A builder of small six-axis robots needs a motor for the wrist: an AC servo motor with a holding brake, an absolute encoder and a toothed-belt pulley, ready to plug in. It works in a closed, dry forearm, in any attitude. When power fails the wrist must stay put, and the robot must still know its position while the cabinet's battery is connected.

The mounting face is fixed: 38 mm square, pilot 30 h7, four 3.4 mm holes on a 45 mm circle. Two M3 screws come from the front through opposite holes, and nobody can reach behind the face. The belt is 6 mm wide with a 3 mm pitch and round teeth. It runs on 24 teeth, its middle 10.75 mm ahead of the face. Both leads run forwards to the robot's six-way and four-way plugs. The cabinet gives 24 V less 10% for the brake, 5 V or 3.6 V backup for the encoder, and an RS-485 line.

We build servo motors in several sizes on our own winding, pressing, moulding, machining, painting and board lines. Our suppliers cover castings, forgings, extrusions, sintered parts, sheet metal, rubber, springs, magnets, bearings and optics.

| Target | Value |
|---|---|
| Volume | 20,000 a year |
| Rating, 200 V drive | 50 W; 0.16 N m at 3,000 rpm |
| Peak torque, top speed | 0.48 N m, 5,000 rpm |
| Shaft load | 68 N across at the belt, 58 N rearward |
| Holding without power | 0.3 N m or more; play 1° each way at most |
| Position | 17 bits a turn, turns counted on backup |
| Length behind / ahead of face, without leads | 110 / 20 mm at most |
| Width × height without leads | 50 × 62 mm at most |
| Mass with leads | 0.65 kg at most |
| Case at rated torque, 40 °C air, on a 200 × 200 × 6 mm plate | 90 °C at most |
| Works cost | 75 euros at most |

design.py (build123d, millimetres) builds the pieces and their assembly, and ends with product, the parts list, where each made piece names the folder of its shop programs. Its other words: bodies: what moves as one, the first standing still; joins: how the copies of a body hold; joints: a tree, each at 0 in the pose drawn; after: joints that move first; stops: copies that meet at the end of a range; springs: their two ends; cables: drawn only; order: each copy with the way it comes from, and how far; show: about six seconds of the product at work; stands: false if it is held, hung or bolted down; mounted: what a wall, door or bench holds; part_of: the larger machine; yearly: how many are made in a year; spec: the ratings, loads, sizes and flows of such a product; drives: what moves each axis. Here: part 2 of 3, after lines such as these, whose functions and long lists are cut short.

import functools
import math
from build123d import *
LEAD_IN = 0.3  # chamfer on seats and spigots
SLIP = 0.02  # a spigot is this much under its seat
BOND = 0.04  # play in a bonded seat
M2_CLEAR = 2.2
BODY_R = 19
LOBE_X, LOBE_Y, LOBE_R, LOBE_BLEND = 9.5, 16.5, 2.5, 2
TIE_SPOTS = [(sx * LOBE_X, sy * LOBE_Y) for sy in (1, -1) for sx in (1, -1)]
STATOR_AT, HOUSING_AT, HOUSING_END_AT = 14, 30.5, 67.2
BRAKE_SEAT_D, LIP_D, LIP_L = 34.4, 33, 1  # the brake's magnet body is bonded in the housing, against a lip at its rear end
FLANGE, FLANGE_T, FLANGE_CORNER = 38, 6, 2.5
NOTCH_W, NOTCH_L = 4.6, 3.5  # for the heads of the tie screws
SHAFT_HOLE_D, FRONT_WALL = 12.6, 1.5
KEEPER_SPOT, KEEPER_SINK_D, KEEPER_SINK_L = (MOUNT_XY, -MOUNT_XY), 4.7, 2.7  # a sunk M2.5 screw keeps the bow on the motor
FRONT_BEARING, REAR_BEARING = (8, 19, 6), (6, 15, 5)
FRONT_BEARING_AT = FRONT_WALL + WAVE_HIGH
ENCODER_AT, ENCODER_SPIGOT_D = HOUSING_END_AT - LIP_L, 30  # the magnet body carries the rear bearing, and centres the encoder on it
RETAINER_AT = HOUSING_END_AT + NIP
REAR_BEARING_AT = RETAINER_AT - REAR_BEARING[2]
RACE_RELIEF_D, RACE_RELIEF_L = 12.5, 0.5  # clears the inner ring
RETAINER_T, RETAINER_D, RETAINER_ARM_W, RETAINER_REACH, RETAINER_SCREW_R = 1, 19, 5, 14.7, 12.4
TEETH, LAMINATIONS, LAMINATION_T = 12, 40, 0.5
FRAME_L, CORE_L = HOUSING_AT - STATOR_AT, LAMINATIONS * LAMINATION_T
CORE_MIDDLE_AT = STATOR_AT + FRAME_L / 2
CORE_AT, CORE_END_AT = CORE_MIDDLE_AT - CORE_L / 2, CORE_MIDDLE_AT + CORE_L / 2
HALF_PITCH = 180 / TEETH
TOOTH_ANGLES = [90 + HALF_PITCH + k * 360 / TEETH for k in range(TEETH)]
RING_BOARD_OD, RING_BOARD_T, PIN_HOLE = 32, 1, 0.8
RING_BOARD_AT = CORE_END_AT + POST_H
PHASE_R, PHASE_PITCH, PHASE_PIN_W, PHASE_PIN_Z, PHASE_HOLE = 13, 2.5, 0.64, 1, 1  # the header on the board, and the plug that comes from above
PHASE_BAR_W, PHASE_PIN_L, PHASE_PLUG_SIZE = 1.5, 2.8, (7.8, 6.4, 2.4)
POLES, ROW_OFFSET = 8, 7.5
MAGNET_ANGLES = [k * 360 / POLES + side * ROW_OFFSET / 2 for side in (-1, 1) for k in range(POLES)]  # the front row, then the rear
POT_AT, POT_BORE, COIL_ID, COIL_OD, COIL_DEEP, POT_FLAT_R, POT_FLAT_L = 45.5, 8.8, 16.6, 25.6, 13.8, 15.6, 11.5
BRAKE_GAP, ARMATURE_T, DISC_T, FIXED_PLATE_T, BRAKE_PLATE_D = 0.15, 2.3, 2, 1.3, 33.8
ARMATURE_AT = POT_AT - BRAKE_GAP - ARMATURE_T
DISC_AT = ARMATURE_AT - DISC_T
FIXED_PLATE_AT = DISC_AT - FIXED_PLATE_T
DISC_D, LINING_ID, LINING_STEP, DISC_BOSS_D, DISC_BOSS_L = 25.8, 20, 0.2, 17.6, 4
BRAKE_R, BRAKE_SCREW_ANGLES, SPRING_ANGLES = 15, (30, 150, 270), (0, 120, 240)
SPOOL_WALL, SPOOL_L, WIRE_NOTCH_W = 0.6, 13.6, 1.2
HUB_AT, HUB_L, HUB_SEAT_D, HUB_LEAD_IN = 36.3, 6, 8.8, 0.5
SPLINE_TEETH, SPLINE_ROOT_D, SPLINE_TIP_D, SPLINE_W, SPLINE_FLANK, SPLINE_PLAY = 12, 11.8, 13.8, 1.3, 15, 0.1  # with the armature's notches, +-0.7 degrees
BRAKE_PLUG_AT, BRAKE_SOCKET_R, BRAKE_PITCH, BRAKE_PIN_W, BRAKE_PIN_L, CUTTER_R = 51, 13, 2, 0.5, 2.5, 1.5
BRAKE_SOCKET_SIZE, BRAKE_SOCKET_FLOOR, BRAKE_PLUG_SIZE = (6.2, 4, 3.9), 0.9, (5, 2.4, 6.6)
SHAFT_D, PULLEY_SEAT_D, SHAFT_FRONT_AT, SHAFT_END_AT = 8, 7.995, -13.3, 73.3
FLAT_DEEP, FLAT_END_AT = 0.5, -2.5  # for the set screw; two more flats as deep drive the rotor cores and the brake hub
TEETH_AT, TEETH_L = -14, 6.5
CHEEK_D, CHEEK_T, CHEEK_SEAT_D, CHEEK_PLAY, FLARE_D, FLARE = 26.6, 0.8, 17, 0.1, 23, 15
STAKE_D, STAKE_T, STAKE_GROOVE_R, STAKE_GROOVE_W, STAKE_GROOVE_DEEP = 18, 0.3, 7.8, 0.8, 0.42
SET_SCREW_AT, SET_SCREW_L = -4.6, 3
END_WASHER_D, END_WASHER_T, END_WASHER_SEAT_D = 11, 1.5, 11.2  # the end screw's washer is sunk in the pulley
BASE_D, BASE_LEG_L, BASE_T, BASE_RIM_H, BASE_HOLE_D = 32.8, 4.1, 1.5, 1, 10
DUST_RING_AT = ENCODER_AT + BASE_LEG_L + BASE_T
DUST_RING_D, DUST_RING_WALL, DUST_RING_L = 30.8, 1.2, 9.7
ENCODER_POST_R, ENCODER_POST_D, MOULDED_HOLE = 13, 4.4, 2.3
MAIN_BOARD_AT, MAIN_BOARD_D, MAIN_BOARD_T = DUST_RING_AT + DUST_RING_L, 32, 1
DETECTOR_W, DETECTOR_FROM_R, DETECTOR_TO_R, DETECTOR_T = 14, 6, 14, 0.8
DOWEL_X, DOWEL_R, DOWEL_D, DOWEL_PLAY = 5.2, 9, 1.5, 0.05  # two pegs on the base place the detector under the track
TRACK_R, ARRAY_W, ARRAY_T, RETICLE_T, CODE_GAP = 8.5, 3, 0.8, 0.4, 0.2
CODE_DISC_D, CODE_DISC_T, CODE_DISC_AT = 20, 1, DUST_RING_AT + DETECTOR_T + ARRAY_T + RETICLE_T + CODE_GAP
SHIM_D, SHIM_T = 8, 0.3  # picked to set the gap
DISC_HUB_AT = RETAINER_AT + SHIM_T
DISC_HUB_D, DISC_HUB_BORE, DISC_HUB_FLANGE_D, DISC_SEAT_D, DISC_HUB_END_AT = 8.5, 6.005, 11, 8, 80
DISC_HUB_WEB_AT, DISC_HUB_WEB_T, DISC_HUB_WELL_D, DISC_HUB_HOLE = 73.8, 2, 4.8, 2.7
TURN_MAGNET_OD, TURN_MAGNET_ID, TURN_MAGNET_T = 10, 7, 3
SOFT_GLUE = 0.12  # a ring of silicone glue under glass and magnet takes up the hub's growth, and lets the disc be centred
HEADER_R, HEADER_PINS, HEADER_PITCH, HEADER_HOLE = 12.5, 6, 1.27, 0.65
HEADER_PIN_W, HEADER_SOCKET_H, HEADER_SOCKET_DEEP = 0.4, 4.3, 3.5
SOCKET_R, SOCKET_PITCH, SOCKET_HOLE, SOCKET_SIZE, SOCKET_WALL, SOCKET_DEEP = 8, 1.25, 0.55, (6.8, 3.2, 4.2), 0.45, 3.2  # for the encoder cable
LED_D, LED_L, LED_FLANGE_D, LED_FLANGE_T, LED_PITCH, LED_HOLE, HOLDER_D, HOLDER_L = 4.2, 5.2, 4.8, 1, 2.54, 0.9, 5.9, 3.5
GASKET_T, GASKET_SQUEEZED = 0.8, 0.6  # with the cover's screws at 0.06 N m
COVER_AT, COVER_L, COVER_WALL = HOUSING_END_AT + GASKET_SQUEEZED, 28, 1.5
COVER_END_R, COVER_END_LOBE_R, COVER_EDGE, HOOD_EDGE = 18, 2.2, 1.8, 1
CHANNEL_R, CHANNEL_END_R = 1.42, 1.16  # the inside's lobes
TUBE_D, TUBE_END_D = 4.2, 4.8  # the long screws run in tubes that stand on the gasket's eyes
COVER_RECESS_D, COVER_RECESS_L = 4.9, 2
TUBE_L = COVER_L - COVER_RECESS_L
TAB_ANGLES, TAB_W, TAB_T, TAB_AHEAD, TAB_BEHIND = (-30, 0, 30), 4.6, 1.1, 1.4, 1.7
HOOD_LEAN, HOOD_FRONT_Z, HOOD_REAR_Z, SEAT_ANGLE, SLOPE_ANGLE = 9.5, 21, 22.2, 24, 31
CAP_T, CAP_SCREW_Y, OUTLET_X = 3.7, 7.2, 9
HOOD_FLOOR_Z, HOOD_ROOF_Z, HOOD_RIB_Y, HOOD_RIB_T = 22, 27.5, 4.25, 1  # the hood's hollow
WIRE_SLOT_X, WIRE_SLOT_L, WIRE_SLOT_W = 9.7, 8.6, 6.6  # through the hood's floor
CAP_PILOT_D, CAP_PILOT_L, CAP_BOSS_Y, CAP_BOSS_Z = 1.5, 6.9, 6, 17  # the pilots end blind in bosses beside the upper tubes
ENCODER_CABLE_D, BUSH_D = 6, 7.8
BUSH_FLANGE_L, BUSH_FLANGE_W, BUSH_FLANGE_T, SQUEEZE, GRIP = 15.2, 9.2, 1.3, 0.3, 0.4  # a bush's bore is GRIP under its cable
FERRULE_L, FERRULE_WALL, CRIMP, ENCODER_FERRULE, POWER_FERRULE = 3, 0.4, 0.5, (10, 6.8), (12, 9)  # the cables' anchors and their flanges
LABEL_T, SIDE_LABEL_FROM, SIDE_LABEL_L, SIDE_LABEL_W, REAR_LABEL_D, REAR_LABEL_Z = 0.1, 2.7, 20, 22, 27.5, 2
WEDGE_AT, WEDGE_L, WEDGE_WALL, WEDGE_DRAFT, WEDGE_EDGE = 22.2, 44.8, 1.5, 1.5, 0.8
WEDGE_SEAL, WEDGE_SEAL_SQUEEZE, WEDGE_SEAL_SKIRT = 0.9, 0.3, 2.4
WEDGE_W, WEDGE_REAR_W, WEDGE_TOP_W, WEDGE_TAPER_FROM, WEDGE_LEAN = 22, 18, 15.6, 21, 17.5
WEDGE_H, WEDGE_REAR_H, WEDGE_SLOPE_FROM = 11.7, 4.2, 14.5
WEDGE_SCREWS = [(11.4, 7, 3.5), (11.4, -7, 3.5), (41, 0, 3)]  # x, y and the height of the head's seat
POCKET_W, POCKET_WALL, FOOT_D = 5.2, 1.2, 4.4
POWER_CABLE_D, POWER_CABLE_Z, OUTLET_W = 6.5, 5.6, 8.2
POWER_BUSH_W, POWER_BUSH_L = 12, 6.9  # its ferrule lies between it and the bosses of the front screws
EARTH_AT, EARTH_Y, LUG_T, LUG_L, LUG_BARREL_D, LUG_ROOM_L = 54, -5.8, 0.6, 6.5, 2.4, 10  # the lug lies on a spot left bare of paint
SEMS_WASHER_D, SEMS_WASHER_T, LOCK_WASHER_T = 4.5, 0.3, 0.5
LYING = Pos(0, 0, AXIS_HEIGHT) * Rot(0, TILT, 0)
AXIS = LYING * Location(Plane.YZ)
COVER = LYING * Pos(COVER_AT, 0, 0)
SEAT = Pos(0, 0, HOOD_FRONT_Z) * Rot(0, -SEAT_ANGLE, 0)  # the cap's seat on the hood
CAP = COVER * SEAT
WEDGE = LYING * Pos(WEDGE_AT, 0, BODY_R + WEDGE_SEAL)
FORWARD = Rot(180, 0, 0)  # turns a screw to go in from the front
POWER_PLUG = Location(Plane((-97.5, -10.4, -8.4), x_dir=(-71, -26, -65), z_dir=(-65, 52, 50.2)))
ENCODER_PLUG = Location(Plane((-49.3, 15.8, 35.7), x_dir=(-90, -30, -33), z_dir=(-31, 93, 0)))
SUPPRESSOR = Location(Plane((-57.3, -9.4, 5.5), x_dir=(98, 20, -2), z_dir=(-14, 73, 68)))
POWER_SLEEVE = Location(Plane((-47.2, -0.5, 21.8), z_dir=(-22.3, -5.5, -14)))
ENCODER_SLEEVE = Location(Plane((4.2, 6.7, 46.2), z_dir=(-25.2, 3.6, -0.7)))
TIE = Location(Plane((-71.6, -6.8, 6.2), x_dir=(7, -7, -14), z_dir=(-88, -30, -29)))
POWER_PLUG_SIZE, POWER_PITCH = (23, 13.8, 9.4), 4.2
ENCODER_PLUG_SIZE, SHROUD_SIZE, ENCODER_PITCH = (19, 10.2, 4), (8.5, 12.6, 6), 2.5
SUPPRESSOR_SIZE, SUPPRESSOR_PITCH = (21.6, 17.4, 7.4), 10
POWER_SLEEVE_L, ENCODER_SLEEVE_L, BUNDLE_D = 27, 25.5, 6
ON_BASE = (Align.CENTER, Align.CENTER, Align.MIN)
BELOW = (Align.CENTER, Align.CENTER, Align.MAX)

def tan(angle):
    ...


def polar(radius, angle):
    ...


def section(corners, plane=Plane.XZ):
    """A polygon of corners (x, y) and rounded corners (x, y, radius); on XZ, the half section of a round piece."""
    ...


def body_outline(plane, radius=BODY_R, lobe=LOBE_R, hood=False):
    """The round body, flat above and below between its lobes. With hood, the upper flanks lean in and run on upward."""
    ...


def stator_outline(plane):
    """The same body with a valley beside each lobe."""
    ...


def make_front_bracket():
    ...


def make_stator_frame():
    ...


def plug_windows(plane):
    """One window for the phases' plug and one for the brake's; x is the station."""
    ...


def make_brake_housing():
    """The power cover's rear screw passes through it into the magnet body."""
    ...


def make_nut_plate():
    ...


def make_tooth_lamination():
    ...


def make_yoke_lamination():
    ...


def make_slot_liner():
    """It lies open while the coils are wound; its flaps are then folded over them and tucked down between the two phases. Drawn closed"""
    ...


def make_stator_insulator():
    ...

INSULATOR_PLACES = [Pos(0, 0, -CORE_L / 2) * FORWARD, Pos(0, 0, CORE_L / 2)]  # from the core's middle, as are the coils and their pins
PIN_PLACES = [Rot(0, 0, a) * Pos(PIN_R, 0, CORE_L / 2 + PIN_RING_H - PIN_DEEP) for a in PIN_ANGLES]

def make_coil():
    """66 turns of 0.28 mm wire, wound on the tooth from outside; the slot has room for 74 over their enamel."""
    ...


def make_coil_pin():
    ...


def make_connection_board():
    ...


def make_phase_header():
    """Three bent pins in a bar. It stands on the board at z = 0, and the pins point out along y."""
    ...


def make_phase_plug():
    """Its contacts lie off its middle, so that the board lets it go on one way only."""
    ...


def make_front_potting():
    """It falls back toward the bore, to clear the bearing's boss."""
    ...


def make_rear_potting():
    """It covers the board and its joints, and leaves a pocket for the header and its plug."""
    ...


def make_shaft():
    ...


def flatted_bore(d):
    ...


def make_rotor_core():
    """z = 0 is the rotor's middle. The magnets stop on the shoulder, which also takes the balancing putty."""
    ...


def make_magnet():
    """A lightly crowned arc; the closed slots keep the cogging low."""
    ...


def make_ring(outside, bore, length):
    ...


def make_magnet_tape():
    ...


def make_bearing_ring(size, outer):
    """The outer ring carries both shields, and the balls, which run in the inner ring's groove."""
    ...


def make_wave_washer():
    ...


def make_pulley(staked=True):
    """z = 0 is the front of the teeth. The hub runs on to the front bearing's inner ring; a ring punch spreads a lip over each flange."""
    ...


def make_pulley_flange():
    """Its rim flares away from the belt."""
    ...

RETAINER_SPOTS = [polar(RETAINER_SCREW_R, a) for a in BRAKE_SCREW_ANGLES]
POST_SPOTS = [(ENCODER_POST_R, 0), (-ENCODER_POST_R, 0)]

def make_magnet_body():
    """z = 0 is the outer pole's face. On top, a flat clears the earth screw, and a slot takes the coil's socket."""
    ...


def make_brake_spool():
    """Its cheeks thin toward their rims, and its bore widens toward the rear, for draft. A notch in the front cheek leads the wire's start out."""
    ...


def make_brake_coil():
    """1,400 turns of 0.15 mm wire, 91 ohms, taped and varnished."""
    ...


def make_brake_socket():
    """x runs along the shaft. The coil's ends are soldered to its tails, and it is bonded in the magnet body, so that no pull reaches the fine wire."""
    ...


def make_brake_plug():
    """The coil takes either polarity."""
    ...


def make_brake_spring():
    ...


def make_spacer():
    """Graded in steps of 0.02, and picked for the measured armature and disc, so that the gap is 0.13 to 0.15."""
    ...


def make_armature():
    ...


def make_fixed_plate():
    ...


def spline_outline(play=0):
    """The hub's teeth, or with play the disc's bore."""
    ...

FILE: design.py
def disc_section(stock=0):
    """The lining, with stock on both its faces, and the boss, whose funnel centres the disc on the hub."""
    rim, lining, boss, root, funnel = DISC_D / 2, LINING_ID / 2, DISC_BOSS_D / 2, SPLINE_ROOT_D / 2 - stock, SPLINE_TIP_D / 2 + LEAD_IN
    return [(root, DISC_T - LINING_STEP), (root - 0.1, 2 * LEAD_IN - DISC_BOSS_L), (funnel, -DISC_BOSS_L), (boss - 0.1, -DISC_BOSS_L), (boss, LINING_STEP, 0.4),
            (lining, LINING_STEP), (lining, -stock), (rim, -stock), (rim, DISC_T + stock), (lining, DISC_T + stock), (lining, DISC_T - LINING_STEP)]


def make_friction_disc():
    """z = 0 is the lining's front face; the boss reaches forward through the fixed plate."""
    with BuildPart() as disc:
        revolve(section(disc_section()), Axis.Z)
        extrude(section(spline_outline(SPLINE_PLAY), Plane.XY), DISC_BOSS_L, both=True, mode=Mode.SUBTRACT)
    return disc.part


def make_brake_hub():
    """The teeth's rear ends are chamfered, behind a land for the punch."""
    root, tip, land = SPLINE_ROOT_D / 2, SPLINE_TIP_D / 2, 0.2
    with BuildPart() as hub:
        extrude(section(spline_outline(), Plane.XY), HUB_L, dir=(0, 0, 1))
        revolve(section([(root + land, HUB_L), (tip - land, HUB_L - HUB_LEAD_IN), (tip + 1, HUB_L - HUB_LEAD_IN), (tip + 1, HUB_L)]), Axis.Z, mode=Mode.SUBTRACT)
        extrude(flatted_bore(HUB_SEAT_D), HUB_L, mode=Mode.SUBTRACT)
    return hub.part


def retainer_outline():
    with BuildSketch() as outline:
        Circle(RETAINER_D / 2)
        with PolarLocations(RETAINER_REACH, 3, BRAKE_SCREW_ANGLES[0]):
            SlotOverall(RETAINER_REACH, RETAINER_ARM_W, align=(Align.MAX, Align.CENTER))
        fillet([v for v in outline.vertices() if abs(math.hypot(v.X, v.Y) - RETAINER_D / 2) < 1e-4 and abs(v.Y) > 1e-4], 1.5)
    return outline.sketch


def make_bearing_retainer():
    with BuildPart() as retainer:
        extrude(retainer_outline(), RETAINER_T)
        Hole(RACE_RELIEF_D / 2)
        with Locations(*RETAINER_SPOTS):
            Hole(M2_CLEAR / 2)
    return retainer.part


# ---------------------------------------------------------------- encoder

HEADER_SPOTS = [((k - (HEADER_PINS - 1) / 2) * HEADER_PITCH, -HEADER_R) for k in range(HEADER_PINS)]
HEADER_NETS = ["CODE_CLOCK", "CODE_DATA", "SINE", "COSINE", "GND", "+3V3"]
LED_SPOTS = [(side * LED_PITCH / 2, -TRACK_R) for side in (-1, 1)]
DOWEL_SPOTS = [(side * DOWEL_X, -DOWEL_R) for side in (-1, 1)]
SOCKET_SPOTS = [((k - 1.5) * SOCKET_PITCH, SOCKET_R) for k in range(4)]


def make_encoder_base():
    """A plate on a skirt that fits the magnet body's spigot."""
    outside, seat, rim, top = BASE_D / 2, (ENCODER_SPIGOT_D + BOND) / 2, DUST_RING_D / 2 + 0.05, BASE_LEG_L + BASE_T
    with BuildPart() as base:
        revolve(section([(BASE_HOLE_D / 2, BASE_LEG_L), (seat - 0.08, BASE_LEG_L), (seat, LIP_L), (seat, 0.2), (seat + 0.2, 0), (outside - 0.03, 0),
                         (outside + 0.03, BASE_LEG_L), (outside - 0.02, top + BASE_RIM_H), (rim + 0.1, top + BASE_RIM_H), (rim, top),
                         (BASE_HOLE_D / 2, top)]), Axis.Z)
        with BuildSketch(Plane.XY.offset(BASE_LEG_L)):
            with Locations(*POST_SPOTS):
                Circle(ENCODER_POST_D / 2 + 0.2)
        extrude(amount=LIP_L - BASE_LEG_L, taper=1)
        with Locations(*[(x, y, top) for x, y in DOWEL_SPOTS]):
            Cylinder((DOWEL_D - DOWEL_PLAY) / 2, DETECTOR_T + 0.4, align=ON_BASE)
        chamfer(base.edges().filter_by(GeomType.CIRCLE).filter_by_position(Axis.Z, top + DETECTOR_T + 0.39, top + DETECTOR_T + 0.41), LEAD_IN)
        with Locations(*POST_SPOTS):
            Hole(MOULDED_HOLE / 2)
        with BuildSketch(Plane.XY.offset(BASE_LEG_L)):
            with Locations((0, -HEADER_R)):
                SlotOverall(HEADER_PINS * HEADER_PITCH + 1, 1.6)
        extrude(amount=BASE_T, mode=Mode.SUBTRACT)
    return base.part


def make_dust_ring():
    """It closes the disc in, carries the main board, and holds the emitter over the code track."""
    outside, inside, lean = DUST_RING_D / 2, DUST_RING_D / 2 - DUST_RING_WALL, DUST_RING_L * tan(0.6)
    holder_top = DUST_RING_L - LED_FLANGE_T
    with BuildPart() as ring:
        revolve(section([(inside + lean, 0), (outside, 0), (outside - lean, DUST_RING_L), (inside, DUST_RING_L)]), Axis.Z)
        with BuildSketch(Plane.XY.offset(DUST_RING_L)):
            with Locations(*POST_SPOTS):
                Circle(ENCODER_POST_D / 2)
        extrude(amount=-DUST_RING_L, taper=0.6)
        with BuildSketch(Plane.XY.offset(holder_top)):
            with Locations((0, -TRACK_R)):
                Rectangle(2 * math.sqrt((inside + 0.5) ** 2 - TRACK_R**2), DUST_RING_WALL + 0.1)
                Circle(HOLDER_D / 2)
        extrude(amount=-HOLDER_L, taper=1)
        with BuildSketch(Plane.XY.offset(DUST_RING_L)):
            with Locations(*POST_SPOTS):
                Circle(MOULDED_HOLE / 2 + 0.05)
        extrude(amount=-DUST_RING_L, taper=0.6, mode=Mode.SUBTRACT)
        with Locations((0, -TRACK_R)):
            Hole(LED_D / 2 + 0.05)
    return ring.part


def disc_hub_profile():
    """The outside of the code disc's hub, (radius, z) from the bearing rearward."""
    disc, magnet, end = (at - DISC_HUB_AT for at in (CODE_DISC_AT, DISC_HUB_END_AT - TURN_MAGNET_T, DISC_HUB_END_AT))
    neck, flange, seat, tip = DISC_HUB_D / 2, DISC_HUB_FLANGE_D / 2, DISC_SEAT_D / 2 - SOFT_GLUE, TURN_MAGNET_ID / 2 - SOFT_GLUE
    return [(neck, 0), (neck, disc - 1), (flange, disc - 1), (flange, disc), (seat, disc), (seat, magnet), (tip, magnet), (tip, end - LEAD_IN), (tip - LEAD_IN, end)]


def make_disc_hub():
    bore, web, end = DISC_HUB_BORE / 2, DISC_HUB_WEB_AT - DISC_HUB_AT, DISC_HUB_END_AT - DISC_HUB_AT
    with BuildPart() as hub:
        revolve(section([(0, web), (bore, web), (bore, LEAD_IN), (bore + LEAD_IN, 0), *disc_hub_profile(), (0, end)]), Axis.Z)
        with Locations((0, 0, end)):
            CounterBoreHole(DISC_HUB_HOLE / 2, DISC_HUB_WELL_D / 2, end - web - DISC_HUB_WEB_T)
    return hub.part


def make_chamfered_ring(outside, bore, length):
    with BuildPart() as ring:
        add(make_ring(outside, bore, length))
        chamfer(ring.edges().filter_by(GeomType.CIRCLE), 0.15)
    return ring.part


def detector_outline():
    with BuildSketch() as outline:
        Circle(DETECTOR_TO_R)
        with Locations((0, -DETECTOR_FROM_R)):
            Rectangle(DETECTOR_W, DETECTOR_TO_R, align=(Align.CENTER, Align.MAX), mode=Mode.INTERSECT)
    return outline.sketch


def make_detector_board():
    """Its origin is on the shaft's axis."""
    with BuildPart() as board:
        extrude(detector_outline(), DETECTOR_T)
        with Locations(*HEADER_SPOTS):
            Hole(HEADER_HOLE / 2)
        with Locations(*DOWEL_SPOTS):
            Hole(DOWEL_D / 2)
    return board.part


def make_chip(thick):
    """The photodiode array, and the reticle on it. The tracks are 0.4 wider than the reticle's windows."""
    with BuildPart() as chip:
        Box(ARRAY_W, ARRAY_W, thick, align=ON_BASE)
    return chip.part


def make_main_board():
    with BuildPart() as board:
        Cylinder(MAIN_BOARD_D / 2, MAIN_BOARD_T, align=ON_BASE)
        for spots, hole in ((POST_SPOTS, M2_CLEAR), (HEADER_SPOTS, HEADER_HOLE), (LED_SPOTS, LED_HOLE), (SOCKET_SPOTS, SOCKET_HOLE)):
            with Locations(*spots):
                Hole(hole / 2)
    return board.part


def make_board_header():
    """Six long pins in a bar that stands on the detector board."""
    top = DUST_RING_L - DETECTOR_T - HEADER_SOCKET_H + HEADER_SOCKET_DEEP - 0.5
    with BuildPart() as header:
        Box(HEADER_PINS * HEADER_PITCH, 2.1, 2.5, align=ON_BASE)
        with Locations(*[(x, 0, top) for x, _ in HEADER_SPOTS]):
            Box(HEADER_PIN_W, HEADER_PIN_W, top + DETECTOR_T + 0.8, align=BELOW)
    return header.part


def make_board_socket():
    """It hangs under the main board, which can thus be pulled off the header."""
    with BuildPart() as socket:
        Box(HEADER_PINS * HEADER_PITCH + 0.4, 1.8, HEADER_SOCKET_H, align=BELOW)
        with Locations(*[(x, 0) for x, _ in HEADER_SPOTS]):
            Box(HEADER_PIN_W, HEADER_PIN_W / 2, MAIN_BOARD_T + 0.8, align=ON_BASE)
            with Locations((0, 0, -HEADER_SOCKET_H)):
                Box(HEADER_PIN_W + SLIP, HEADER_PIN_W + SLIP, HEADER_SOCKET_DEEP, align=ON_BASE, mode=Mode.SUBTRACT)
    return socket.part


def make_lead_socket():
    """It stands on the main board; a slot in one wall keys the plug."""
    length, width, high = SOCKET_SIZE
    with BuildPart() as socket:
        Box(*SOCKET_SIZE, align=ON_BASE)
        with Locations((0, 0, high)):
            Box(length - 2 * SOCKET_WALL, width - 2 * SOCKET_WALL, SOCKET_DEEP, align=BELOW, mode=Mode.SUBTRACT)
            Box(1.1, width, SOCKET_DEEP, align=(Align.CENTER, Align.MIN, Align.MAX), mode=Mode.SUBTRACT)
        with Locations(*[(x, 0, high - 1) for x, _ in SOCKET_SPOTS]):
            Box(0.3, 0.3, high + MAIN_BOARD_T - 0.2, align=BELOW)
    return socket.part


def make_lead_plug():
    """z = 0 is the socket's mouth."""
    length, width, _ = SOCKET_SIZE
    with BuildPart() as plug:
        Box(length, width, 1, align=ON_BASE)
        Box(length - 2 * SOCKET_WALL - 0.1, width - 2 * SOCKET_WALL - 0.1, SOCKET_DEEP - 0.1, align=BELOW)
        Box(1, width / 2, SOCKET_DEEP - 0.1, align=(Align.CENTER, Align.MIN, Align.MAX))
        with Locations(*[(x, 0) for x, _ in SOCKET_SPOTS]):
            Box(0.3, 0.3, 2 * SOCKET_DEEP, mode=Mode.SUBTRACT)
            Box(1, 1, 2, mode=Mode.SUBTRACT)
    return plug.part


def make_emitter():
    """A point source behind a lens: its light is parallel within 2 degrees, and blurs a line's edge by 0.014 over the gap."""
    with BuildPart() as led:
        Cylinder(LED_D / 2, LED_L, align=ON_BASE)
        fillet(led.edges().group_by(Axis.Z)[-1], 1.4)
        Cylinder(LED_FLANGE_D / 2, LED_FLANGE_T, align=ON_BASE)
        with GridLocations(LED_PITCH, 0, 2, 1):
            Box(0.5, 0.5, MAIN_BOARD_T + 1, align=BELOW)
    return led.part


# ---------------------------------------------------------------- covers

SLOPE = Plane(Pos(COVER_L, 0, HOOD_REAR_Z) * Rot(0, SLOPE_ANGLE, 0))  # the hood's rear slope
CAP_SCREW_SPOTS = [(OUTLET_X, CAP_SCREW_Y), (OUTLET_X, -CAP_SCREW_Y)]
COVER_SCREW_PLACES = [Plane.YZ.location * Pos(x, y, TUBE_L) for x, y in TIE_SPOTS]


@functools.cache
def cover_skin():
    """Encoder cover and cap as one gabled solid."""
    with BuildPart() as skin:
        loft([body_outline(Plane.YZ, hood=True), body_outline(Plane.YZ.offset(COVER_L), COVER_END_R, COVER_END_LOBE_R, hood=True)], ruled=True)
        fillet(skin.edges().group_by(Axis.X)[-1].filter_by(lambda e: e.center().Z < HOOD_ROOF_Z), COVER_EDGE)
        split(bisect_by=SLOPE, keep=Keep.BOTTOM)
        split(bisect_by=Plane(SEAT).offset(CAP_T), keep=Keep.BOTTOM)
        fillet([e for e in skin.edges() if e.bounding_box().min.Z > HOOD_REAR_Z - 1e-3 and e.center().X > 1], HOOD_EDGE)
    return skin.part


def cover_room(more=0):
    """The inside of the encoder cover, less the screws' tubes and bosses and the pads behind their recesses; more widens it all round."""
    wall = COVER_WALL - more
    rear = Plane.YZ.offset(COVER_L - wall)
    with BuildPart() as room:
        loft([body_outline(Plane.YZ, BODY_R - wall, CHANNEL_R + more), body_outline(rear, COVER_END_R - wall, CHANNEL_END_R + more)], ruled=True)
        with Locations(*COVER_SCREW_PLACES):
            Cone(TUBE_D / 2 - more, TUBE_END_D / 2 - more, TUBE_L, align=BELOW, mode=Mode.SUBTRACT)
            Cylinder(COVER_RECESS_D / 2 + 1.2 - more, 2 * wall, mode=Mode.SUBTRACT)
            Cylinder(COVER_RECESS_D / 2 + 1.2 - more, COVER_RECESS_L, align=ON_BASE, mode=Mode.SUBTRACT)
        with BuildSketch(rear):
            with Locations((LOBE_X, CAP_BOSS_Z + more), (-LOBE_X, CAP_BOSS_Z + more)):
                Rectangle(2 * (LOBE_X - CAP_BOSS_Y - more), LOBE_R, align=(Align.CENTER, Align.MIN))
        extrude(amount=OUTLET_X - COVER_L + COVER_WALL, taper=0.6, mode=Mode.SUBTRACT)
    return room.part


def hood_room():
    """Three channels from the cap's seat to under the rear slope. The wires run in the middle one; the ribs beside it carry the bush."""
    half = LOBE_X + LOBE_R - (HOOD_FLOOR_Z - LOBE_Y) * tan(HOOD_LEAN) - COVER_WALL
    with BuildPart() as room:
        with BuildSketch(Plane.YZ):
            with Locations((0, HOOD_FLOOR_Z)):
                Trapezoid(2 * half, HOOD_ROOF_Z - HOOD_FLOOR_Z, 90 - HOOD_LEAN, align=(Align.CENTER, Align.MIN))
                with GridLocations(2 * HOOD_RIB_Y, 0, 2, 1):
                    Rectangle(HOOD_RIB_T, 2 * HOOD_ROOF_Z, mode=Mode.SUBTRACT)
        extrude(amount=COVER_L - 2 * COVER_WALL, taper=0.6)
        split(bisect_by=SLOPE.offset(-COVER_WALL), keep=Keep.BOTTOM)
    return room.part


def wire_slot():
    with BuildPart() as slot:
        with BuildSketch(Plane.XY.offset(LOBE_Y)):
            with Locations((WIRE_SLOT_X, 0)):
                RectangleRounded(WIRE_SLOT_L, WIRE_SLOT_W, 1)
        extrude(amount=HOOD_FLOOR_Z + 1 - LOBE_Y, taper=-1)
    return slot.part


def cover_tabs():
    """Three tabs on each side reach over the brake housing and centre the cover on it."""
    with BuildPart() as tabs:
        with BuildSketch(Plane.XZ.offset(BODY_R + TAB_T)):
            with Locations(((TAB_BEHIND - TAB_AHEAD) / 2, 0)):
                RectangleRounded(TAB_AHEAD + TAB_BEHIND, TAB_W, 0.7)
        tab = extrude(amount=-2 * TAB_T, mode=Mode.PRIVATE)
        with Locations(*[Rot(a + side, 0, 0) for a in TAB_ANGLES for side in (0, 180)]):
            add(tab)
        with Locations(Plane.YZ):
            Cylinder(BODY_R + 0.05, 2 * TAB_AHEAD, align=BELOW, mode=Mode.SUBTRACT)
    return tabs.part


def make_encoder_cover(drilled=True):
    with BuildPart() as cover:
        add(cover_skin())
        split(bisect_by=Plane(SEAT), keep=Keep.BOTTOM)
        add(cover_tabs())
        for hollow in (cover_room(), hood_room(), wire_slot()):
            add(hollow, mode=Mode.SUBTRACT)
        if drilled:
            with Locations(*[SEAT * Pos(x, y) for x, y in CAP_SCREW_SPOTS]):
                Cylinder(CAP_PILOT_D / 2, CAP_PILOT_L, align=BELOW, mode=Mode.SUBTRACT)
        with BuildSketch(Plane.YZ.offset(TUBE_L)):
            for x, y in TIE_SPOTS:
                with Locations((x + math.copysign(2, x), y)):
                    SlotCenterToCenter(4, COVER_RECESS_D)
        extrude(amount=COVER_RECESS_L, mode=Mode.SUBTRACT)
        with Locations(*COVER_SCREW_PLACES):  # two core pins meet in each tube
            Cone(M2_CLEAR / 2, M2_CLEAR / 2 + 0.12, TUBE_L / 2, align=BELOW, mode=Mode.SUBTRACT)
            with Locations((0, 0, -TUBE_L / 2)):
                Cone(M2_CLEAR / 2 + 0.12, M2_CLEAR / 2, TUBE_L / 2, align=BELOW, mode=Mode.SUBTRACT)
    return cover.part


def make_cable_cap():
    """z = 0 is its seat on the hood."""
    with BuildPart() as cap:
        with Locations(SEAT.inverse()):
            add(cover_skin())
        Box(3 * COVER_L, 3 * BODY_R, 2 * CAP_T, align=ON_BASE, mode=Mode.INTERSECT)
        with Locations((OUTLET_X, 0, 0)):
            Hole(BUSH_D / 2)
        with BuildSketch():
            with Locations((OUTLET_X, 0)):
                RectangleRounded(BUSH_FLANGE_L + 0.4, BUSH_FLANGE_W + 0.4, 1.2)
        extrude(amount=BUSH_FLANGE_T - SQUEEZE, mode=Mode.SUBTRACT)
        with Locations(*CAP_SCREW_SPOTS):
            Hole(M2_CLEAR / 2)
        with BuildSketch():
            with GridLocations(9.6, 14.2, 2, 2):
                with Locations((OUTLET_X, 0)):
                    RectangleRounded(2.8, 2.6, 0.8)
        extrude(amount=CAP_T - COVER_WALL, mode=Mode.SUBTRACT)
    return cap.part


def make_encoder_bush():
    """Its neck grips the cable; the cap presses its flange on the rim of the hood's middle channel."""
    with BuildPart() as bush:
        with BuildSketch():
            RectangleRounded(BUSH_FLANGE_L, BUSH_FLANGE_W, 1)
        extrude(amount=BUSH_FLANGE_T)
        Cylinder(BUSH_D / 2 + 0.05, CAP_T - 0.2, align=ON_BASE)
        Hole((ENCODER_CABLE_D - GRIP) / 2)
    return bush.part


def make_encoder_gasket():
    """An eye lies under each of the cover's tubes."""
    with BuildPart() as gasket:
        with BuildSketch():
            add(body_outline(Plane.XY, BODY_R - 0.05, LOBE_R - 0.05))
            add(body_outline(Plane.XY, BODY_R - COVER_WALL - 0.4, CHANNEL_END_R), mode=Mode.SUBTRACT)
            with Locations(*TIE_SPOTS):
                Circle(TUBE_D / 2 + 0.1)
        extrude(amount=GASKET_T)
        with Locations(*TIE_SPOTS):
            Hole(M2_CLEAR / 2)
    return gasket.part


def make_side_label():
    start, end = SIDE_LABEL_FROM, SIDE_LABEL_FROM + SIDE_LABEL_L
    radius = lambda x: BODY_R + (COVER_END_R - BODY_R) * x / COVER_L
    with BuildPart() as label:
        revolve(section([(start, -radius(start)), (end, -radius(end)), (end, -radius(end) - LABEL_T), (start, -radius(start) - LABEL_T)], Plane.XY), Axis.X)
        Box(2 * COVER_L, 2 * BODY_R, SIDE_LABEL_W, align=(Align.CENTER, Align.MAX, Align.CENTER), mode=Mode.INTERSECT)
    return label.part


def make_rear_label():
    with BuildPart() as label:
        Cylinder(REAR_LABEL_D / 2, LABEL_T, align=ON_BASE)
    return label.part


def wedge_plan(inset):
    half = [(inset, WEDGE_W / 2 - inset), (WEDGE_TAPER_FROM, WEDGE_W / 2 - inset), (WEDGE_L - inset, WEDGE_REAR_W / 2 - inset)]
    return [(x, -y) for x, y in half] + half[::-1]


def wedge_solid(inset):
    """The outside of the power cover, or with an inset its inside."""
    top, rear = WEDGE_H - inset, WEDGE_REAR_H - inset
    top_y = WEDGE_TOP_W / 2 - inset * (1 - tan(WEDGE_LEAN))
    foot_y = top_y + top * tan(WEDGE_LEAN)
    with BuildPart() as wedge:
        extrude(section(wedge_plan(inset), Plane.XY), top + 1, taper=WEDGE_DRAFT)
        extrude(section([(-foot_y, 0), (foot_y, 0), (top_y, top), (-top_y, top)], Plane.YZ), WEDGE_L, mode=Mode.INTERSECT)
        extrude(section([(0, 0), (WEDGE_L, 0), (WEDGE_L, rear), (WEDGE_SLOPE_FROM, top), (0, top)]), WEDGE_W, both=True, mode=Mode.INTERSECT)
    return wedge.part


def screw_pockets(plane, width):
    """The two front pockets open to the sides; the rear one is round."""
    with BuildSketch(plane) as pockets:
        for x, y, _ in WEDGE_SCREWS[:2]:
            with Locations((x, y + math.copysign(3, y))):
                SlotCenterToCenter(6, width, rotation=90)
    return pockets.sketch


def outlet_outline(plane, width):
    with BuildSketch(plane) as outlet:
        with Locations((0, POWER_CABLE_Z)):
            Circle(width / 2)
        Trapezoid(width + 0.4, POWER_CABLE_Z + 0.15, 88, align=(Align.CENTER, Align.MIN))
    return outlet.sketch


def wedge_room():
    """The inside of the power cover, less the bosses of its screws."""
    with BuildPart() as room:
        add(wedge_solid(WEDGE_WALL))
        extrude(screw_pockets(Plane.XY.offset(WEDGE_H), POCKET_W + 2 * POCKET_WALL + 0.4), -WEDGE_H, taper=1, mode=Mode.SUBTRACT)
        with BuildSketch(Plane.XY.offset(WEDGE_H)):
            with Locations((WEDGE_SCREWS[2][0] + 2, 0)):
                SlotCenterToCenter(4, POCKET_W + 2 * POCKET_WALL + 0.4)
        extrude(amount=-WEDGE_H, taper=1, mode=Mode.SUBTRACT)
    return room.part


def make_power_cover():
    with BuildPart() as cover:
        add(wedge_solid(0))
        tops = cover.faces().filter_by(lambda f: f.normal_at().Z > 0.9)
        ends = cover.faces().filter_by(lambda f: abs(f.normal_at().X) > 0.9)
        fillet([e for e in (tops + ends).edges() if e.center().Z > 0.1], WEDGE_EDGE)
        add(wedge_room(), mode=Mode.SUBTRACT)
        extrude(outlet_outline(Plane.YZ, OUTLET_W), WEDGE_WALL + 1, mode=Mode.SUBTRACT)
        extrude(screw_pockets(Plane.XY.offset(WEDGE_SCREWS[0][2]), POCKET_W), WEDGE_H, taper=-1, mode=Mode.SUBTRACT)
        with Locations(WEDGE_SCREWS[2]):
            Cone(POCKET_W / 2 - 0.1, POCKET_W / 2 + 0.1, WEDGE_H, align=ON_BASE, mode=Mode.SUBTRACT)
        with Locations(*[(x, y) for x, y, _ in WEDGE_SCREWS]):
            Cylinder(FOOT_D / 2, WEDGE_SEAL, align=BELOW)  # the feet set the gasket's squeeze
            Hole(MOULDED_HOLE / 2)
    return cover.part


def gasket_openings():
    """For the cover's feet and for the earth lug."""
    with BuildSketch() as openings:
        with Locations(*[(x, y) for x, y, _ in WEDGE_SCREWS]):
            Circle(FOOT_D / 2 + 0.1)
        with Locations((EARTH_AT - WEDGE_AT, EARTH_Y)):
            Circle(SEMS_WASHER_D / 2 + 0.3)
            Rectangle(LUG_ROOM_L, LUG_BARREL_D + 0.4, align=(Align.MAX, Align.CENTER))
    return openings.sketch

def make_power_gasket():
    """Its underside follows the body's lobes and valleys."""
    stations = Plane.XY.shift_origin((-WEDGE_AT, 0, 0))
    axis = Plane.YZ.shift_origin((0, 0, -BODY_R - WEDGE_SEAL + 0.01))
    with BuildPart() as gasket:
        extrude(section([(x, y, 1) for x, y in wedge_plan(-0.2)], Plane.XY.offset(WEDGE_SEAL_SQUEEZE)), WEDGE_SEAL_SKIRT, dir=(0, 0, -1))
        extrude(stator_outline(axis.offset(HOUSING_AT - WEDGE_AT)), -WEDGE_L, mode=Mode.SUBTRACT)
        extrude(body_outline(axis.offset(HOUSING_AT - WEDGE_AT - 0.1), lobe=LOBE_R + 0.01), WEDGE_L, mode=Mode.SUBTRACT)
        extrude(plug_windows(stations), WEDGE_SEAL_SKIRT, both=True, mode=Mode.SUBTRACT)
        extrude(gasket_openings(), WEDGE_SEAL_SKIRT, both=True, mode=Mode.SUBTRACT)
    return gasket.part


def make_power_bush():
    """Its nose fills the cover's outlet; the cover presses its block on the cable and on the gasket."""
    height = WEDGE_H - WEDGE_WALL + SQUEEZE
    with BuildPart() as bush:
        extrude(outlet_outline(Plane.YZ.offset(0.3), OUTLET_W + GRIP / 2), WEDGE_WALL)
        with BuildSketch(Plane.YZ.offset(WEDGE_WALL + 0.3)) as block:
            Rectangle(POWER_BUSH_W, height, align=(Align.CENTER, Align.MIN))
            fillet(block.vertices().group_by(Axis.Y)[-1], 2)
        extrude(amount=POWER_BUSH_L - WEDGE_WALL - 0.3)
        with Locations(Plane.YZ * Pos(0, POWER_CABLE_Z)):
            Hole((POWER_CABLE_D - GRIP) / 2)
    return bush.part


# ---------------------------------------------------------------- bought parts


def make_screw(size, length, head_d, head_h, socket=0, washer=None):
    """The origin is under the head, or under its captive washer (diameter, thickness). Without a socket it has a pan head with a cross recess."""
    lift = washer[1] if washer else 0
    tip, tip_l = 0.38 * size, 0.12 * size
    with BuildPart() as screw:
        revolve(section([(0, lift - length), (tip, lift - length), (size / 2, lift - length + tip_l), (size / 2, lift), (head_d / 2, lift), (head_d / 2, lift + head_h),
                         (0, lift + head_h)]), Axis.Z)
        rim = screw.edges().group_by(Axis.Z)[-1]
        chamfer(rim, 0.1 * head_h) if socket else fillet(rim, 0.55 * head_h)
        with BuildSketch(Plane.XY.offset(lift + head_h)):
            if socket:
                RegularPolygon(socket / 2, 6, major_radius=False)
            else:
                Rectangle(size, size / 4)
                Rectangle(size / 4, size)
        extrude(amount=-0.58 * head_h, mode=Mode.SUBTRACT)
        if washer:
            Cylinder(washer[0] / 2, lift, align=ON_BASE)
    return screw.part


def make_sems_screw(length, washers=SEMS_WASHER_T):
    return make_screw(2, length, 4, 1.6, washer=(SEMS_WASHER_D, washers))


def make_set_screw():
    with BuildPart() as screw:
        Cylinder(1.5, SET_SCREW_L, align=BELOW)
        chamfer(screw.edges().group_by(Axis.Z)[0], 0.36)
        with BuildSketch():
            RegularPolygon(0.75, 6, major_radius=False)
        extrude(amount=-2, mode=Mode.SUBTRACT)
    return screw.part


def make_ferrule(cable_d, flange):
    """Its barrel is crimped into a cable's jacket. The flange bears behind the bush, is too large for the outlet, and cannot turn in its room."""
    bore = (cable_d - CRIMP) / 2
    with BuildPart() as ferrule:
        with BuildSketch():
            RectangleRounded(*flange, 1)
        extrude(amount=FERRULE_WALL)
        Cylinder(bore + FERRULE_WALL, FERRULE_L, align=ON_BASE)
        Hole(bore)
    return ferrule.part


def make_earth_lug():
    with BuildPart() as lug:
        with BuildSketch():
            Circle(SEMS_WASHER_D / 2)
            Rectangle(LUG_L, LUG_BARREL_D - 0.4, align=(Align.MAX, Align.CENTER))
        extrude(amount=LUG_T)
        Hole(M2_CLEAR / 2)
        with BuildSketch(Plane.YZ.offset(-LUG_L)):
            with Locations((0, LUG_BARREL_D / 2 + 0.1)):
                Circle(LUG_BARREL_D / 2)
                Circle(0.7, mode=Mode.SUBTRACT)
        extrude(amount=3.5)
    return lug.part


POWER_WAYS = [(y * POWER_PITCH, z * POWER_PITCH / 2) for z in (1, -1) for y in (-1, 0, 1)]
ENCODER_WAYS = [(k - 1.5) * ENCODER_PITCH for k in range(4)]


def make_power_plug():
    """Six ways in two rows; x runs from the wires to the mouth, and a sprung latch stands on each narrow side."""
    length, width, thick = POWER_PLUG_SIZE
    side = width / 2
    with BuildPart() as plug:
        Box(length, width, thick, align=(Align.MIN, Align.CENTER, Align.CENTER))
        fillet(plug.edges().filter_by(Axis.X), 0.4)
        for flank in (1, -1):
            latch = [(16.5, side), (14, side + 2.6), (12.6, side + 2.6), (12.6, side + 1.7), (1.6, side + 2.4), (1.6, side + 3), (0, side + 3), (0, side + 1.4),
                     (12, side + 0.8), (12, side)]
            extrude(section([(x, flank * y) for x, y in latch], Plane.XY), 3.6, both=True)
        with Locations(*[(0, y, z) for y, z in POWER_WAYS]):
            Box(12, 3.3, 3.3, mode=Mode.SUBTRACT)
        with Locations((length, 0, 0)):
            Box(20, width - 1.6, thick - 1.6, mode=Mode.SUBTRACT)
        with Locations(*[Pos(length - 10, y, z) * Rot(0, 90, 0) for y, z in POWER_WAYS]):
            Cylinder(0.7, 7, align=ON_BASE)
    return plug.part


def make_encoder_plug():
    """Four ways in one row, with a keyed shroud."""
    length, width, thick = ENCODER_PLUG_SIZE
    shroud_l, shroud_w, shroud_t = SHROUD_SIZE
    with BuildPart() as plug:
        Box(length, width, thick, align=(Align.MIN, Align.CENTER, Align.CENTER))
        with Locations((length, 0, 0)):
            Box(*SHROUD_SIZE, align=(Align.MAX, Align.CENTER, Align.CENTER))
        fillet(plug.edges().filter_by(Axis.X), 0.4)
        with Locations((length, 0, 0)):
            Box(2 * shroud_l - 2, shroud_w - 1.8, shroud_t - 1.8, mode=Mode.SUBTRACT)
        with Locations((length, 0, shroud_t / 2)):
            Box(6, 5, 2, mode=Mode.SUBTRACT)
        with Locations(*[(0, y, 0) for y in ENCODER_WAYS]):
            Box(8, 1.9, 2.8, mode=Mode.SUBTRACT)
        with Locations(*[(length - shroud_l, y, 0) for y in ENCODER_WAYS]):
            Box(6, 0.6, 0.6, align=(Align.MIN, Align.CENTER, Align.CENTER))
    return plug.part


def make_suppressor():
    length, width, thick = SUPPRESSOR_SIZE
    with BuildPart() as case:
        with BuildSketch(Plane.YZ):
            RectangleRounded(width, thick, 3.2)
        extrude(amount=length)
        with BuildSketch(Plane.YZ.offset(length)):
            RectangleRounded(width - 1, thick - 1, 2.7)
        extrude(amount=-0.4, mode=Mode.SUBTRACT)
        with Locations(*[Plane.YZ * Pos(side * SUPPRESSOR_PITCH / 2, 0) for side in (1, -1)]):
            Hole(0.7, 4)  # the leads are potted in
    return case.part


def make_sleeve(cable_d, wires_d, length, step):
    """Heat-shrink tube over the end of a cable's jacket, drawn down on the wires beyond it."""
    jacket, wires, wall = cable_d / 2, wires_d / 2, 0.55
    with BuildPart() as sleeve:
        revolve(section([(jacket, 0), (jacket + wall, 0), (jacket + wall, step - 4), (jacket + wall + 0.25, step - 1.5), (jacket + wall, step),
                         (wires + wall, step + 2.5), (wires + wall, length), (wires, length), (wires, step + 2), (jacket, step - 0.5)]), Axis.Z)
    return sleeve.part


def make_cable_tie():
    with BuildPart() as tie:
        add(make_ring(BUNDLE_D + 2, BUNDLE_D, 2.5))
        with Locations((BUNDLE_D / 2 + 0.5, 0, 1.25)):
            Box(4, 4.6, 4.6, align=(Align.MIN, Align.CENTER, Align.CENTER))
        with Locations((BUNDLE_D / 2 + 4.5, 0, 1.25)):
            Box(4, 2, 2.8, mode=Mode.SUBTRACT)
    return tie.part


def on_axis(station, angle=0, radius=0):
    """A place at a station of the shaft, turned about it and set off from it."""
    return AXIS * Rot(0, 0, angle) * Pos(radius, 0, station)


if __name__ == "__main__":
    tooth, yoke, liner, insulator, coil = make_tooth_lamination(), make_yoke_lamination(), make_slot_liner(), make_stator_insulator(), make_coil()
    pin, core, magnet, spring, spacer, cheek = make_coil_pin(), make_rotor_core(), make_magnet(), make_brake_spring(), make_spacer(), make_pulley_flange()
    tie_screw, brake_screw, encoder_screw = make_screw(2, 35, 3.8, 2, socket=1.5), make_screw(2, 10, 4, 1.6), make_screw(2, 20, 4, 1.6)
    cover_screw, wedge_screw, cap_screw, retainer_screw = make_sems_screw(30), make_sems_screw(8), make_screw(1.8, 10, 4, 1.7), make_screw(2, 6, 4, 1.6)
    assembly = Compound(children=[
        AXIS * make_front_bracket(),  # Front bracket-1
        on_axis(STATOR_AT) * make_stator_frame(),  # Stator frame-1
        on_axis(HOUSING_AT) * make_brake_housing(),  # Brake housing-1
        *[AXIS * Pos(x, y, NOTCH_L) * FORWARD * tie_screw for x, y in TIE_SPOTS],  # Tie screw
        on_axis(FLANGE_T) * make_nut_plate(),  # Nut plate-1
        AXIS * Pos(*KEEPER_SPOT, KEEPER_SINK_L) * FORWARD * make_screw(2.5, 6, 4.5, 2.5, socket=2),  # Nut plate screw-1
        *[on_axis(CORE_AT + k * LAMINATION_T) * yoke for k in range(LAMINATIONS)],  # Yoke lamination
        *[on_axis(CORE_AT + k * LAMINATION_T) * tooth for k in range(LAMINATIONS)],  # Tooth lamination
        *[on_axis(CORE_MIDDLE_AT, a + HALF_PITCH) * liner for a in TOOTH_ANGLES],  # Slot liner
        *[on_axis(CORE_MIDDLE_AT) * place * insulator for place in INSULATOR_PLACES],  # Stator insulator
        *[on_axis(CORE_MIDDLE_AT, a) * coil for a in TOOTH_ANGLES],  # Coil
        *[on_axis(CORE_MIDDLE_AT, a) * place * pin for a in TOOTH_ANGLES for place in PIN_PLACES],  # Coil pin
        on_axis(RING_BOARD_AT) * make_connection_board(),  # Connection board-1
        AXIS * Pos(0, PHASE_R, RING_BOARD_AT + RING_BOARD_T) * make_phase_header(),  # Phase header-1
        AXIS * Pos(0, PHASE_R + PHASE_BAR_W / 2, RING_BOARD_AT + RING_BOARD_T) * make_phase_plug(),  # Phase plug-1
        on_axis(CORE_MIDDLE_AT) * make_front_potting(),  # Front potting-1
        on_axis(CORE_MIDDLE_AT) * make_rear_potting(),  # Rear potting-1
        AXIS * make_shaft(),  # Shaft-1
        *[on_axis(CORE_MIDDLE_AT) * turn * core for turn in (FORWARD, Location())],  # Rotor core
        *[on_axis(CORE_AT + k // POLES * CORE_L / 2, a) * magnet for k, a in enumerate(MAGNET_ANGLES)],  # Magnet
        on_axis(CORE_AT) * make_magnet_tape(),  # Magnet tape-1
        on_axis(FRONT_WALL) * make_wave_washer(),  # Wave washer-1
        on_axis(FRONT_BEARING_AT) * make_bearing_ring(FRONT_BEARING, True),  # Front bearing outer ring-1
        on_axis(FRONT_BEARING_AT) * make_bearing_ring(FRONT_BEARING, False),  # Front bearing inner ring-1
        on_axis(REAR_BEARING_AT) * make_bearing_ring(REAR_BEARING, True),  # Rear bearing outer ring-1
        on_axis(REAR_BEARING_AT) * make_bearing_ring(REAR_BEARING, False),  # Rear bearing inner ring-1
        on_axis(RETAINER_AT) * make_bearing_retainer(),  # Bearing retainer-1
        on_axis(TEETH_AT) * make_pulley(),  # Pulley-1
        *[place * cheek for place in (on_axis(TEETH_AT) * FORWARD, on_axis(TEETH_AT + TEETH_L))],  # Pulley flange
        on_axis(SET_SCREW_AT, 0, SHAFT_D / 2 - FLAT_DEEP + SET_SCREW_L) * Rot(0, 90, 0) * make_set_screw(),  # Set screw-1
        on_axis(TEETH_AT - CHEEK_T - STAKE_T + END_WASHER_T) * FORWARD * make_screw(3, 8, 5.5, 2, socket=2, washer=(END_WASHER_D, END_WASHER_T)),  # Pulley screw-1
        on_axis(POT_AT) * make_magnet_body(),  # Magnet body-1
        on_axis(POT_AT + COIL_DEEP - SPOOL_L) * make_brake_spool(),  # Brake spool-1
        on_axis(POT_AT + COIL_DEEP - SPOOL_L + SPOOL_WALL + 0.05) * make_brake_coil(),  # Brake coil-1
        LYING * Pos(BRAKE_PLUG_AT, 0, BRAKE_SOCKET_R) * make_brake_socket(),  # Brake socket-1
        LYING * Pos(BRAKE_PLUG_AT, 0, BRAKE_SOCKET_R + BRAKE_SOCKET_FLOOR) * make_brake_plug(),  # Brake plug-1
        *[on_axis(POT_AT - BRAKE_GAP, a, BRAKE_R) * spring for a in SPRING_ANGLES],  # Brake spring
        on_axis(ARMATURE_AT) * make_armature(),  # Armature-1
        on_axis(DISC_AT) * make_friction_disc(),  # Friction disc-1
        on_axis(HUB_AT) * make_brake_hub(),  # Brake hub-1
        on_axis(FIXED_PLATE_AT) * make_fixed_plate(),  # Fixed plate-1
        *[on_axis(DISC_AT, a, BRAKE_R) * spacer for a in BRAKE_SCREW_ANGLES],  # Spacer
        *[on_axis(FIXED_PLATE_AT, a, BRAKE_R) * FORWARD * brake_screw for a in BRAKE_SCREW_ANGLES],  # Brake screw
        *[AXIS * Pos(x, y, RETAINER_AT + RETAINER_T) * retainer_screw for x, y in RETAINER_SPOTS],  # Retainer screw
        on_axis(ENCODER_AT) * make_encoder_base(),  # Encoder base-1
        on_axis(DUST_RING_AT) * make_detector_board(),  # Detector board-1
        AXIS * Pos(0, -HEADER_R, DUST_RING_AT + DETECTOR_T) * make_board_header(),  # Board header-1
        AXIS * Pos(0, -TRACK_R, DUST_RING_AT + DETECTOR_T) * make_chip(ARRAY_T),  # Photodiode array-1
        AXIS * Pos(0, -TRACK_R, DUST_RING_AT + DETECTOR_T + ARRAY_T) * make_chip(RETICLE_T),  # Reticle-1
        on_axis(RETAINER_AT) * make_ring(SHIM_D, REAR_BEARING[0] + 0.1, SHIM_T),  # Shim-1
        on_axis(DISC_HUB_AT) * make_disc_hub(),  # Disc hub-1
        on_axis(CODE_DISC_AT) * make_chamfered_ring(CODE_DISC_D, DISC_SEAT_D, CODE_DISC_T),  # Code disc-1
        on_axis(DISC_HUB_END_AT - TURN_MAGNET_T) * make_chamfered_ring(TURN_MAGNET_OD, TURN_MAGNET_ID, TURN_MAGNET_T),  # Turn magnet-1
        on_axis(DISC_HUB_WEB_AT + DISC_HUB_WEB_T) * make_screw(2.5, 8, 4.5, 2.5, socket=2),  # Hub screw-1
        on_axis(DUST_RING_AT) * make_dust_ring(),  # Dust ring-1
        AXIS * Pos(0, -TRACK_R, MAIN_BOARD_AT) * FORWARD * make_emitter(),  # Emitter-1
        AXIS * Pos(0, -HEADER_R, MAIN_BOARD_AT) * make_board_socket(),  # Board socket-1
        on_axis(MAIN_BOARD_AT) * make_main_board(),  # Main board-1
        AXIS * Pos(0, SOCKET_R, MAIN_BOARD_AT + MAIN_BOARD_T) * make_lead_socket(),  # Lead socket-1
        AXIS * Pos(0, SOCKET_R, MAIN_BOARD_AT + MAIN_BOARD_T + SOCKET_SIZE[2]) * make_lead_plug(),  # Lead plug-1
        *[AXIS * Pos(x, y, MAIN_BOARD_AT + MAIN_BOARD_T) * encoder_screw for x, y in POST_SPOTS],  # Encoder screw
        on_axis(HOUSING_END_AT) * make_encoder_gasket(),  # Encoder gasket-1
        COVER * make_encoder_cover(),  # Encoder cover-1
        *[COVER * place * cover_screw for place in COVER_SCREW_PLACES],  # Cover screw
        CAP * Pos(OUTLET_X, 0) * FORWARD * make_ferrule(ENCODER_CABLE_D, ENCODER_FERRULE),  # Encoder ferrule-1
        CAP * Pos(OUTLET_X, 0) * make_encoder_bush(),  # Encoder bush-1
        CAP * make_cable_cap(),  # Cable cap-1
        *[CAP * Pos(x, y, CAP_T) * cap_screw for x, y in CAP_SCREW_SPOTS],  # Cap screw
        COVER * make_side_label(),  # Type label-1
        AXIS * Pos(0, REAR_LABEL_Z, COVER_AT + COVER_L) * make_rear_label(),  # Warning label-1
        LYING * Pos(EARTH_AT, EARTH_Y, BODY_R) * make_earth_lug(),  # Earth lug-1
        LYING * Pos(EARTH_AT, EARTH_Y, BODY_R + LUG_T) * make_sems_screw(4, SEMS_WASHER_T + LOCK_WASHER_T),  # Earth screw-1
        WEDGE * make_power_gasket(),  # Power gasket-1
        WEDGE * make_power_bush(),  # Power bush-1
        WEDGE * Plane.YZ.location * Pos(0, POWER_CABLE_Z, POWER_BUSH_L) * make_ferrule(POWER_CABLE_D, POWER_FERRULE),  # Power ferrule-1
        WEDGE * make_power_cover(),  # Power cover-1
        *[WEDGE * Pos(spot) * wedge_screw for spot in WEDGE_SCREWS],  # Power cover screw
        LYING * POWER_SLEEVE * make_sleeve(POWER_CABLE_D, 4.6, POWER_SLEEVE_L, 13),  # Power sleeve-1
        LYING * TIE * make_cable_tie(),  # Cable tie-1
        LYING * SUPPRESSOR * make_suppressor(),  # Suppressor-1
        LYING * POWER_PLUG * make_power_plug(),  # Power plug-1
        LYING * ENCODER_SLEEVE * make_sleeve(ENCODER_CABLE_D, 4.2, ENCODER_SLEEVE_L, 14.5),  # Encoder sleeve-1
        LYING * ENCODER_PLUG * make_encoder_plug(),  # Encoder plug-1
    ])


def spot(x, y, z, frame=LYING):
    """A point of a frame, in the product's coordinates."""
    return list((frame * Pos(x, y, z)).position)


def way(x, y, z, frame=LYING):
    """A direction of a frame, in the product's coordinates."""
    return list((Vector(spot(x, y, z, frame)) - frame.position).normalized())


def copies(name, count):
    return [f"{name}-{k + 1}" for k in range(count)]


def put(names, side=None, travel=10, **more):
    step = {"put": [names] if isinstance(names, str) else names, **more}
    return {**step, "from": side, "travel": travel} if side else step


def sems(length, grams, washers=SEMS_WASHER_T, kind="washer", finish="blackened steel"):
    thread = {"male": True, "d": 2, "pitch": 0.4, "from": [0, 0, 0], "to": [0, 0, washers - length]}
    return bought(f"cross-recessed pan head screw M2x{length} with captive {kind}", "steel", finish, grams, threads=[thread])


def made(folder, material, finish, **more):
    return {"folder": folder, "material": material, "finish": finish, **more}


def bought(name, material, finish, grams, **more):
    return {"bought": name, "material": material, "finish": finish, "grams": grams, **more}


FRONT, REAR, UP, HOOD_UP = way(-1, 0, 0), way(1, 0, 0), way(0, 0, 1), way(0, 0, 1, CAP)
CREAM, OFF_WHITE = "#e4e0d0", "#dedcd4"
YOKES, TOOTH_RINGS, LINERS, COILS = copies("Yoke lamination", LAMINATIONS), copies("Tooth lamination", LAMINATIONS), copies("Slot liner", TEETH), copies("Coil", TEETH)
PINS, MAGNETS, CORES, SPRINGS = copies("Coil pin", 2 * TEETH), copies("Magnet", 2 * POLES), copies("Rotor core", 2), copies("Brake spring", 3)


def at(frame, x, y, z):
    return (frame * Pos(x, y, z)).position


def along(frame, x, y, z):
    return at(frame, x, y, z) - frame.position


# The leads, in LYING. A run is a list of points; a pair gives the direction there as well.
PHASE_D, BRAKE_LEAD_D, SIGNAL_D, POWER_LAY_R, SIGNAL_LAY_R, POWER_TWIST = 1.5, 1.3, 0.9, 1.5, 1, 260
WHITE, RED, GREEN, YELLOW, BLUE, VIOLET = "#e2e2de plastic", "#c8234a plastic", "#35b54a plastic", "#e3cf5a plastic", "#5fa8dc plastic", "#7b2d86 plastic"
OUTLET = Pos(COVER_AT, 0, 0) * SEAT * Pos(OUTLET_X, 0, 0)
POWER_RUN = [*[((x, 0, BODY_R + WEDGE_SEAL + POWER_CABLE_Z), (-1, 0, 0)) for x in (WEDGE_AT + POWER_BUSH_L + FERRULE_L, WEDGE_AT)], (13.2, 0, 26.6), (4.3, 0, 29.3), (-6.2, 0, 31.4),
             (-20, 0, 31.7), (-34, 0, 28.5),
             *[(at(POWER_SLEEVE, 0, 0, z), along(POWER_SLEEVE, 0, 0, 1)) for z in (0, 12.5, POWER_SLEEVE_L - 3)]]
ENCODER_RUN = [*[(at(OUTLET, 0, 0, z), along(OUTLET, 0, 0, 1)) for z in (-FERRULE_L, CAP_T - 1)], (68.8, -0.3, 35), (59.2, -1.2, 40.5), (48.5, -1.6, 44.1), (34.6, -0.2, 46.2),
               (20.8, 3, 46.6),
               *[(at(ENCODER_SLEEVE, 0, 0, z), along(ENCODER_SLEEVE, 0, 0, 1)) for z in (0, 14, ENCODER_SLEEVE_L)]]


def directed(run):
    """(point, direction) for each point of a run."""
    points = [Vector(p[0] if len(p) == 2 else p) for p in map(tuple, run)]
    chords = [(b - a).normalized() for a, b in zip(points, points[1:])]
    middles = [before + after for before, after in zip([chords[0], *chords], [*chords, chords[-1]])]
    return [(point, Vector(p[1] if len(p) == 2 else middle).normalized()) for p, point, middle in zip(map(tuple, run), points, middles)]


def cable(d, finish, run):
    return {"d": d, "finish": finish, "through": [["frame", spot(*point), way(*direction)] for point, direction in directed(run)]}


def laid(run, radius, angle, twist=0):
    """The run of one core inside a jacket; angle 0 is on top."""
    core = []
    for k, (point, direction) in enumerate(directed(run)):
        up = Vector(0, 1, 0).cross(direction).normalized()
        high, aside = polar(radius, angle + twist * max(k - 1, 0) / (len(run) - 2))
        core.append((point + up * high + direction.cross(up) * aside, direction))
    return core


def to_power_plug(tied, contact, bow):
    """From the tie to a contact of the plug."""
    entry, seat = (at(POWER_PLUG, x, *POWER_WAYS[contact]) for x in (1, 6))
    return [(tied, along(TIE, 0, 0, 1)), (tied + entry) / 2 + Vector(bow), (entry, seat - entry), seat]


def power_core(d, finish, inside, angle, contact, bow):
    tied = at(TIE, *polar(2, 205 - angle - POWER_TWIST), 1.25)
    return cable(d, finish, [*inside, *laid(POWER_RUN, POWER_LAY_R, angle, POWER_TWIST), *to_power_plug(tied, contact, bow)])
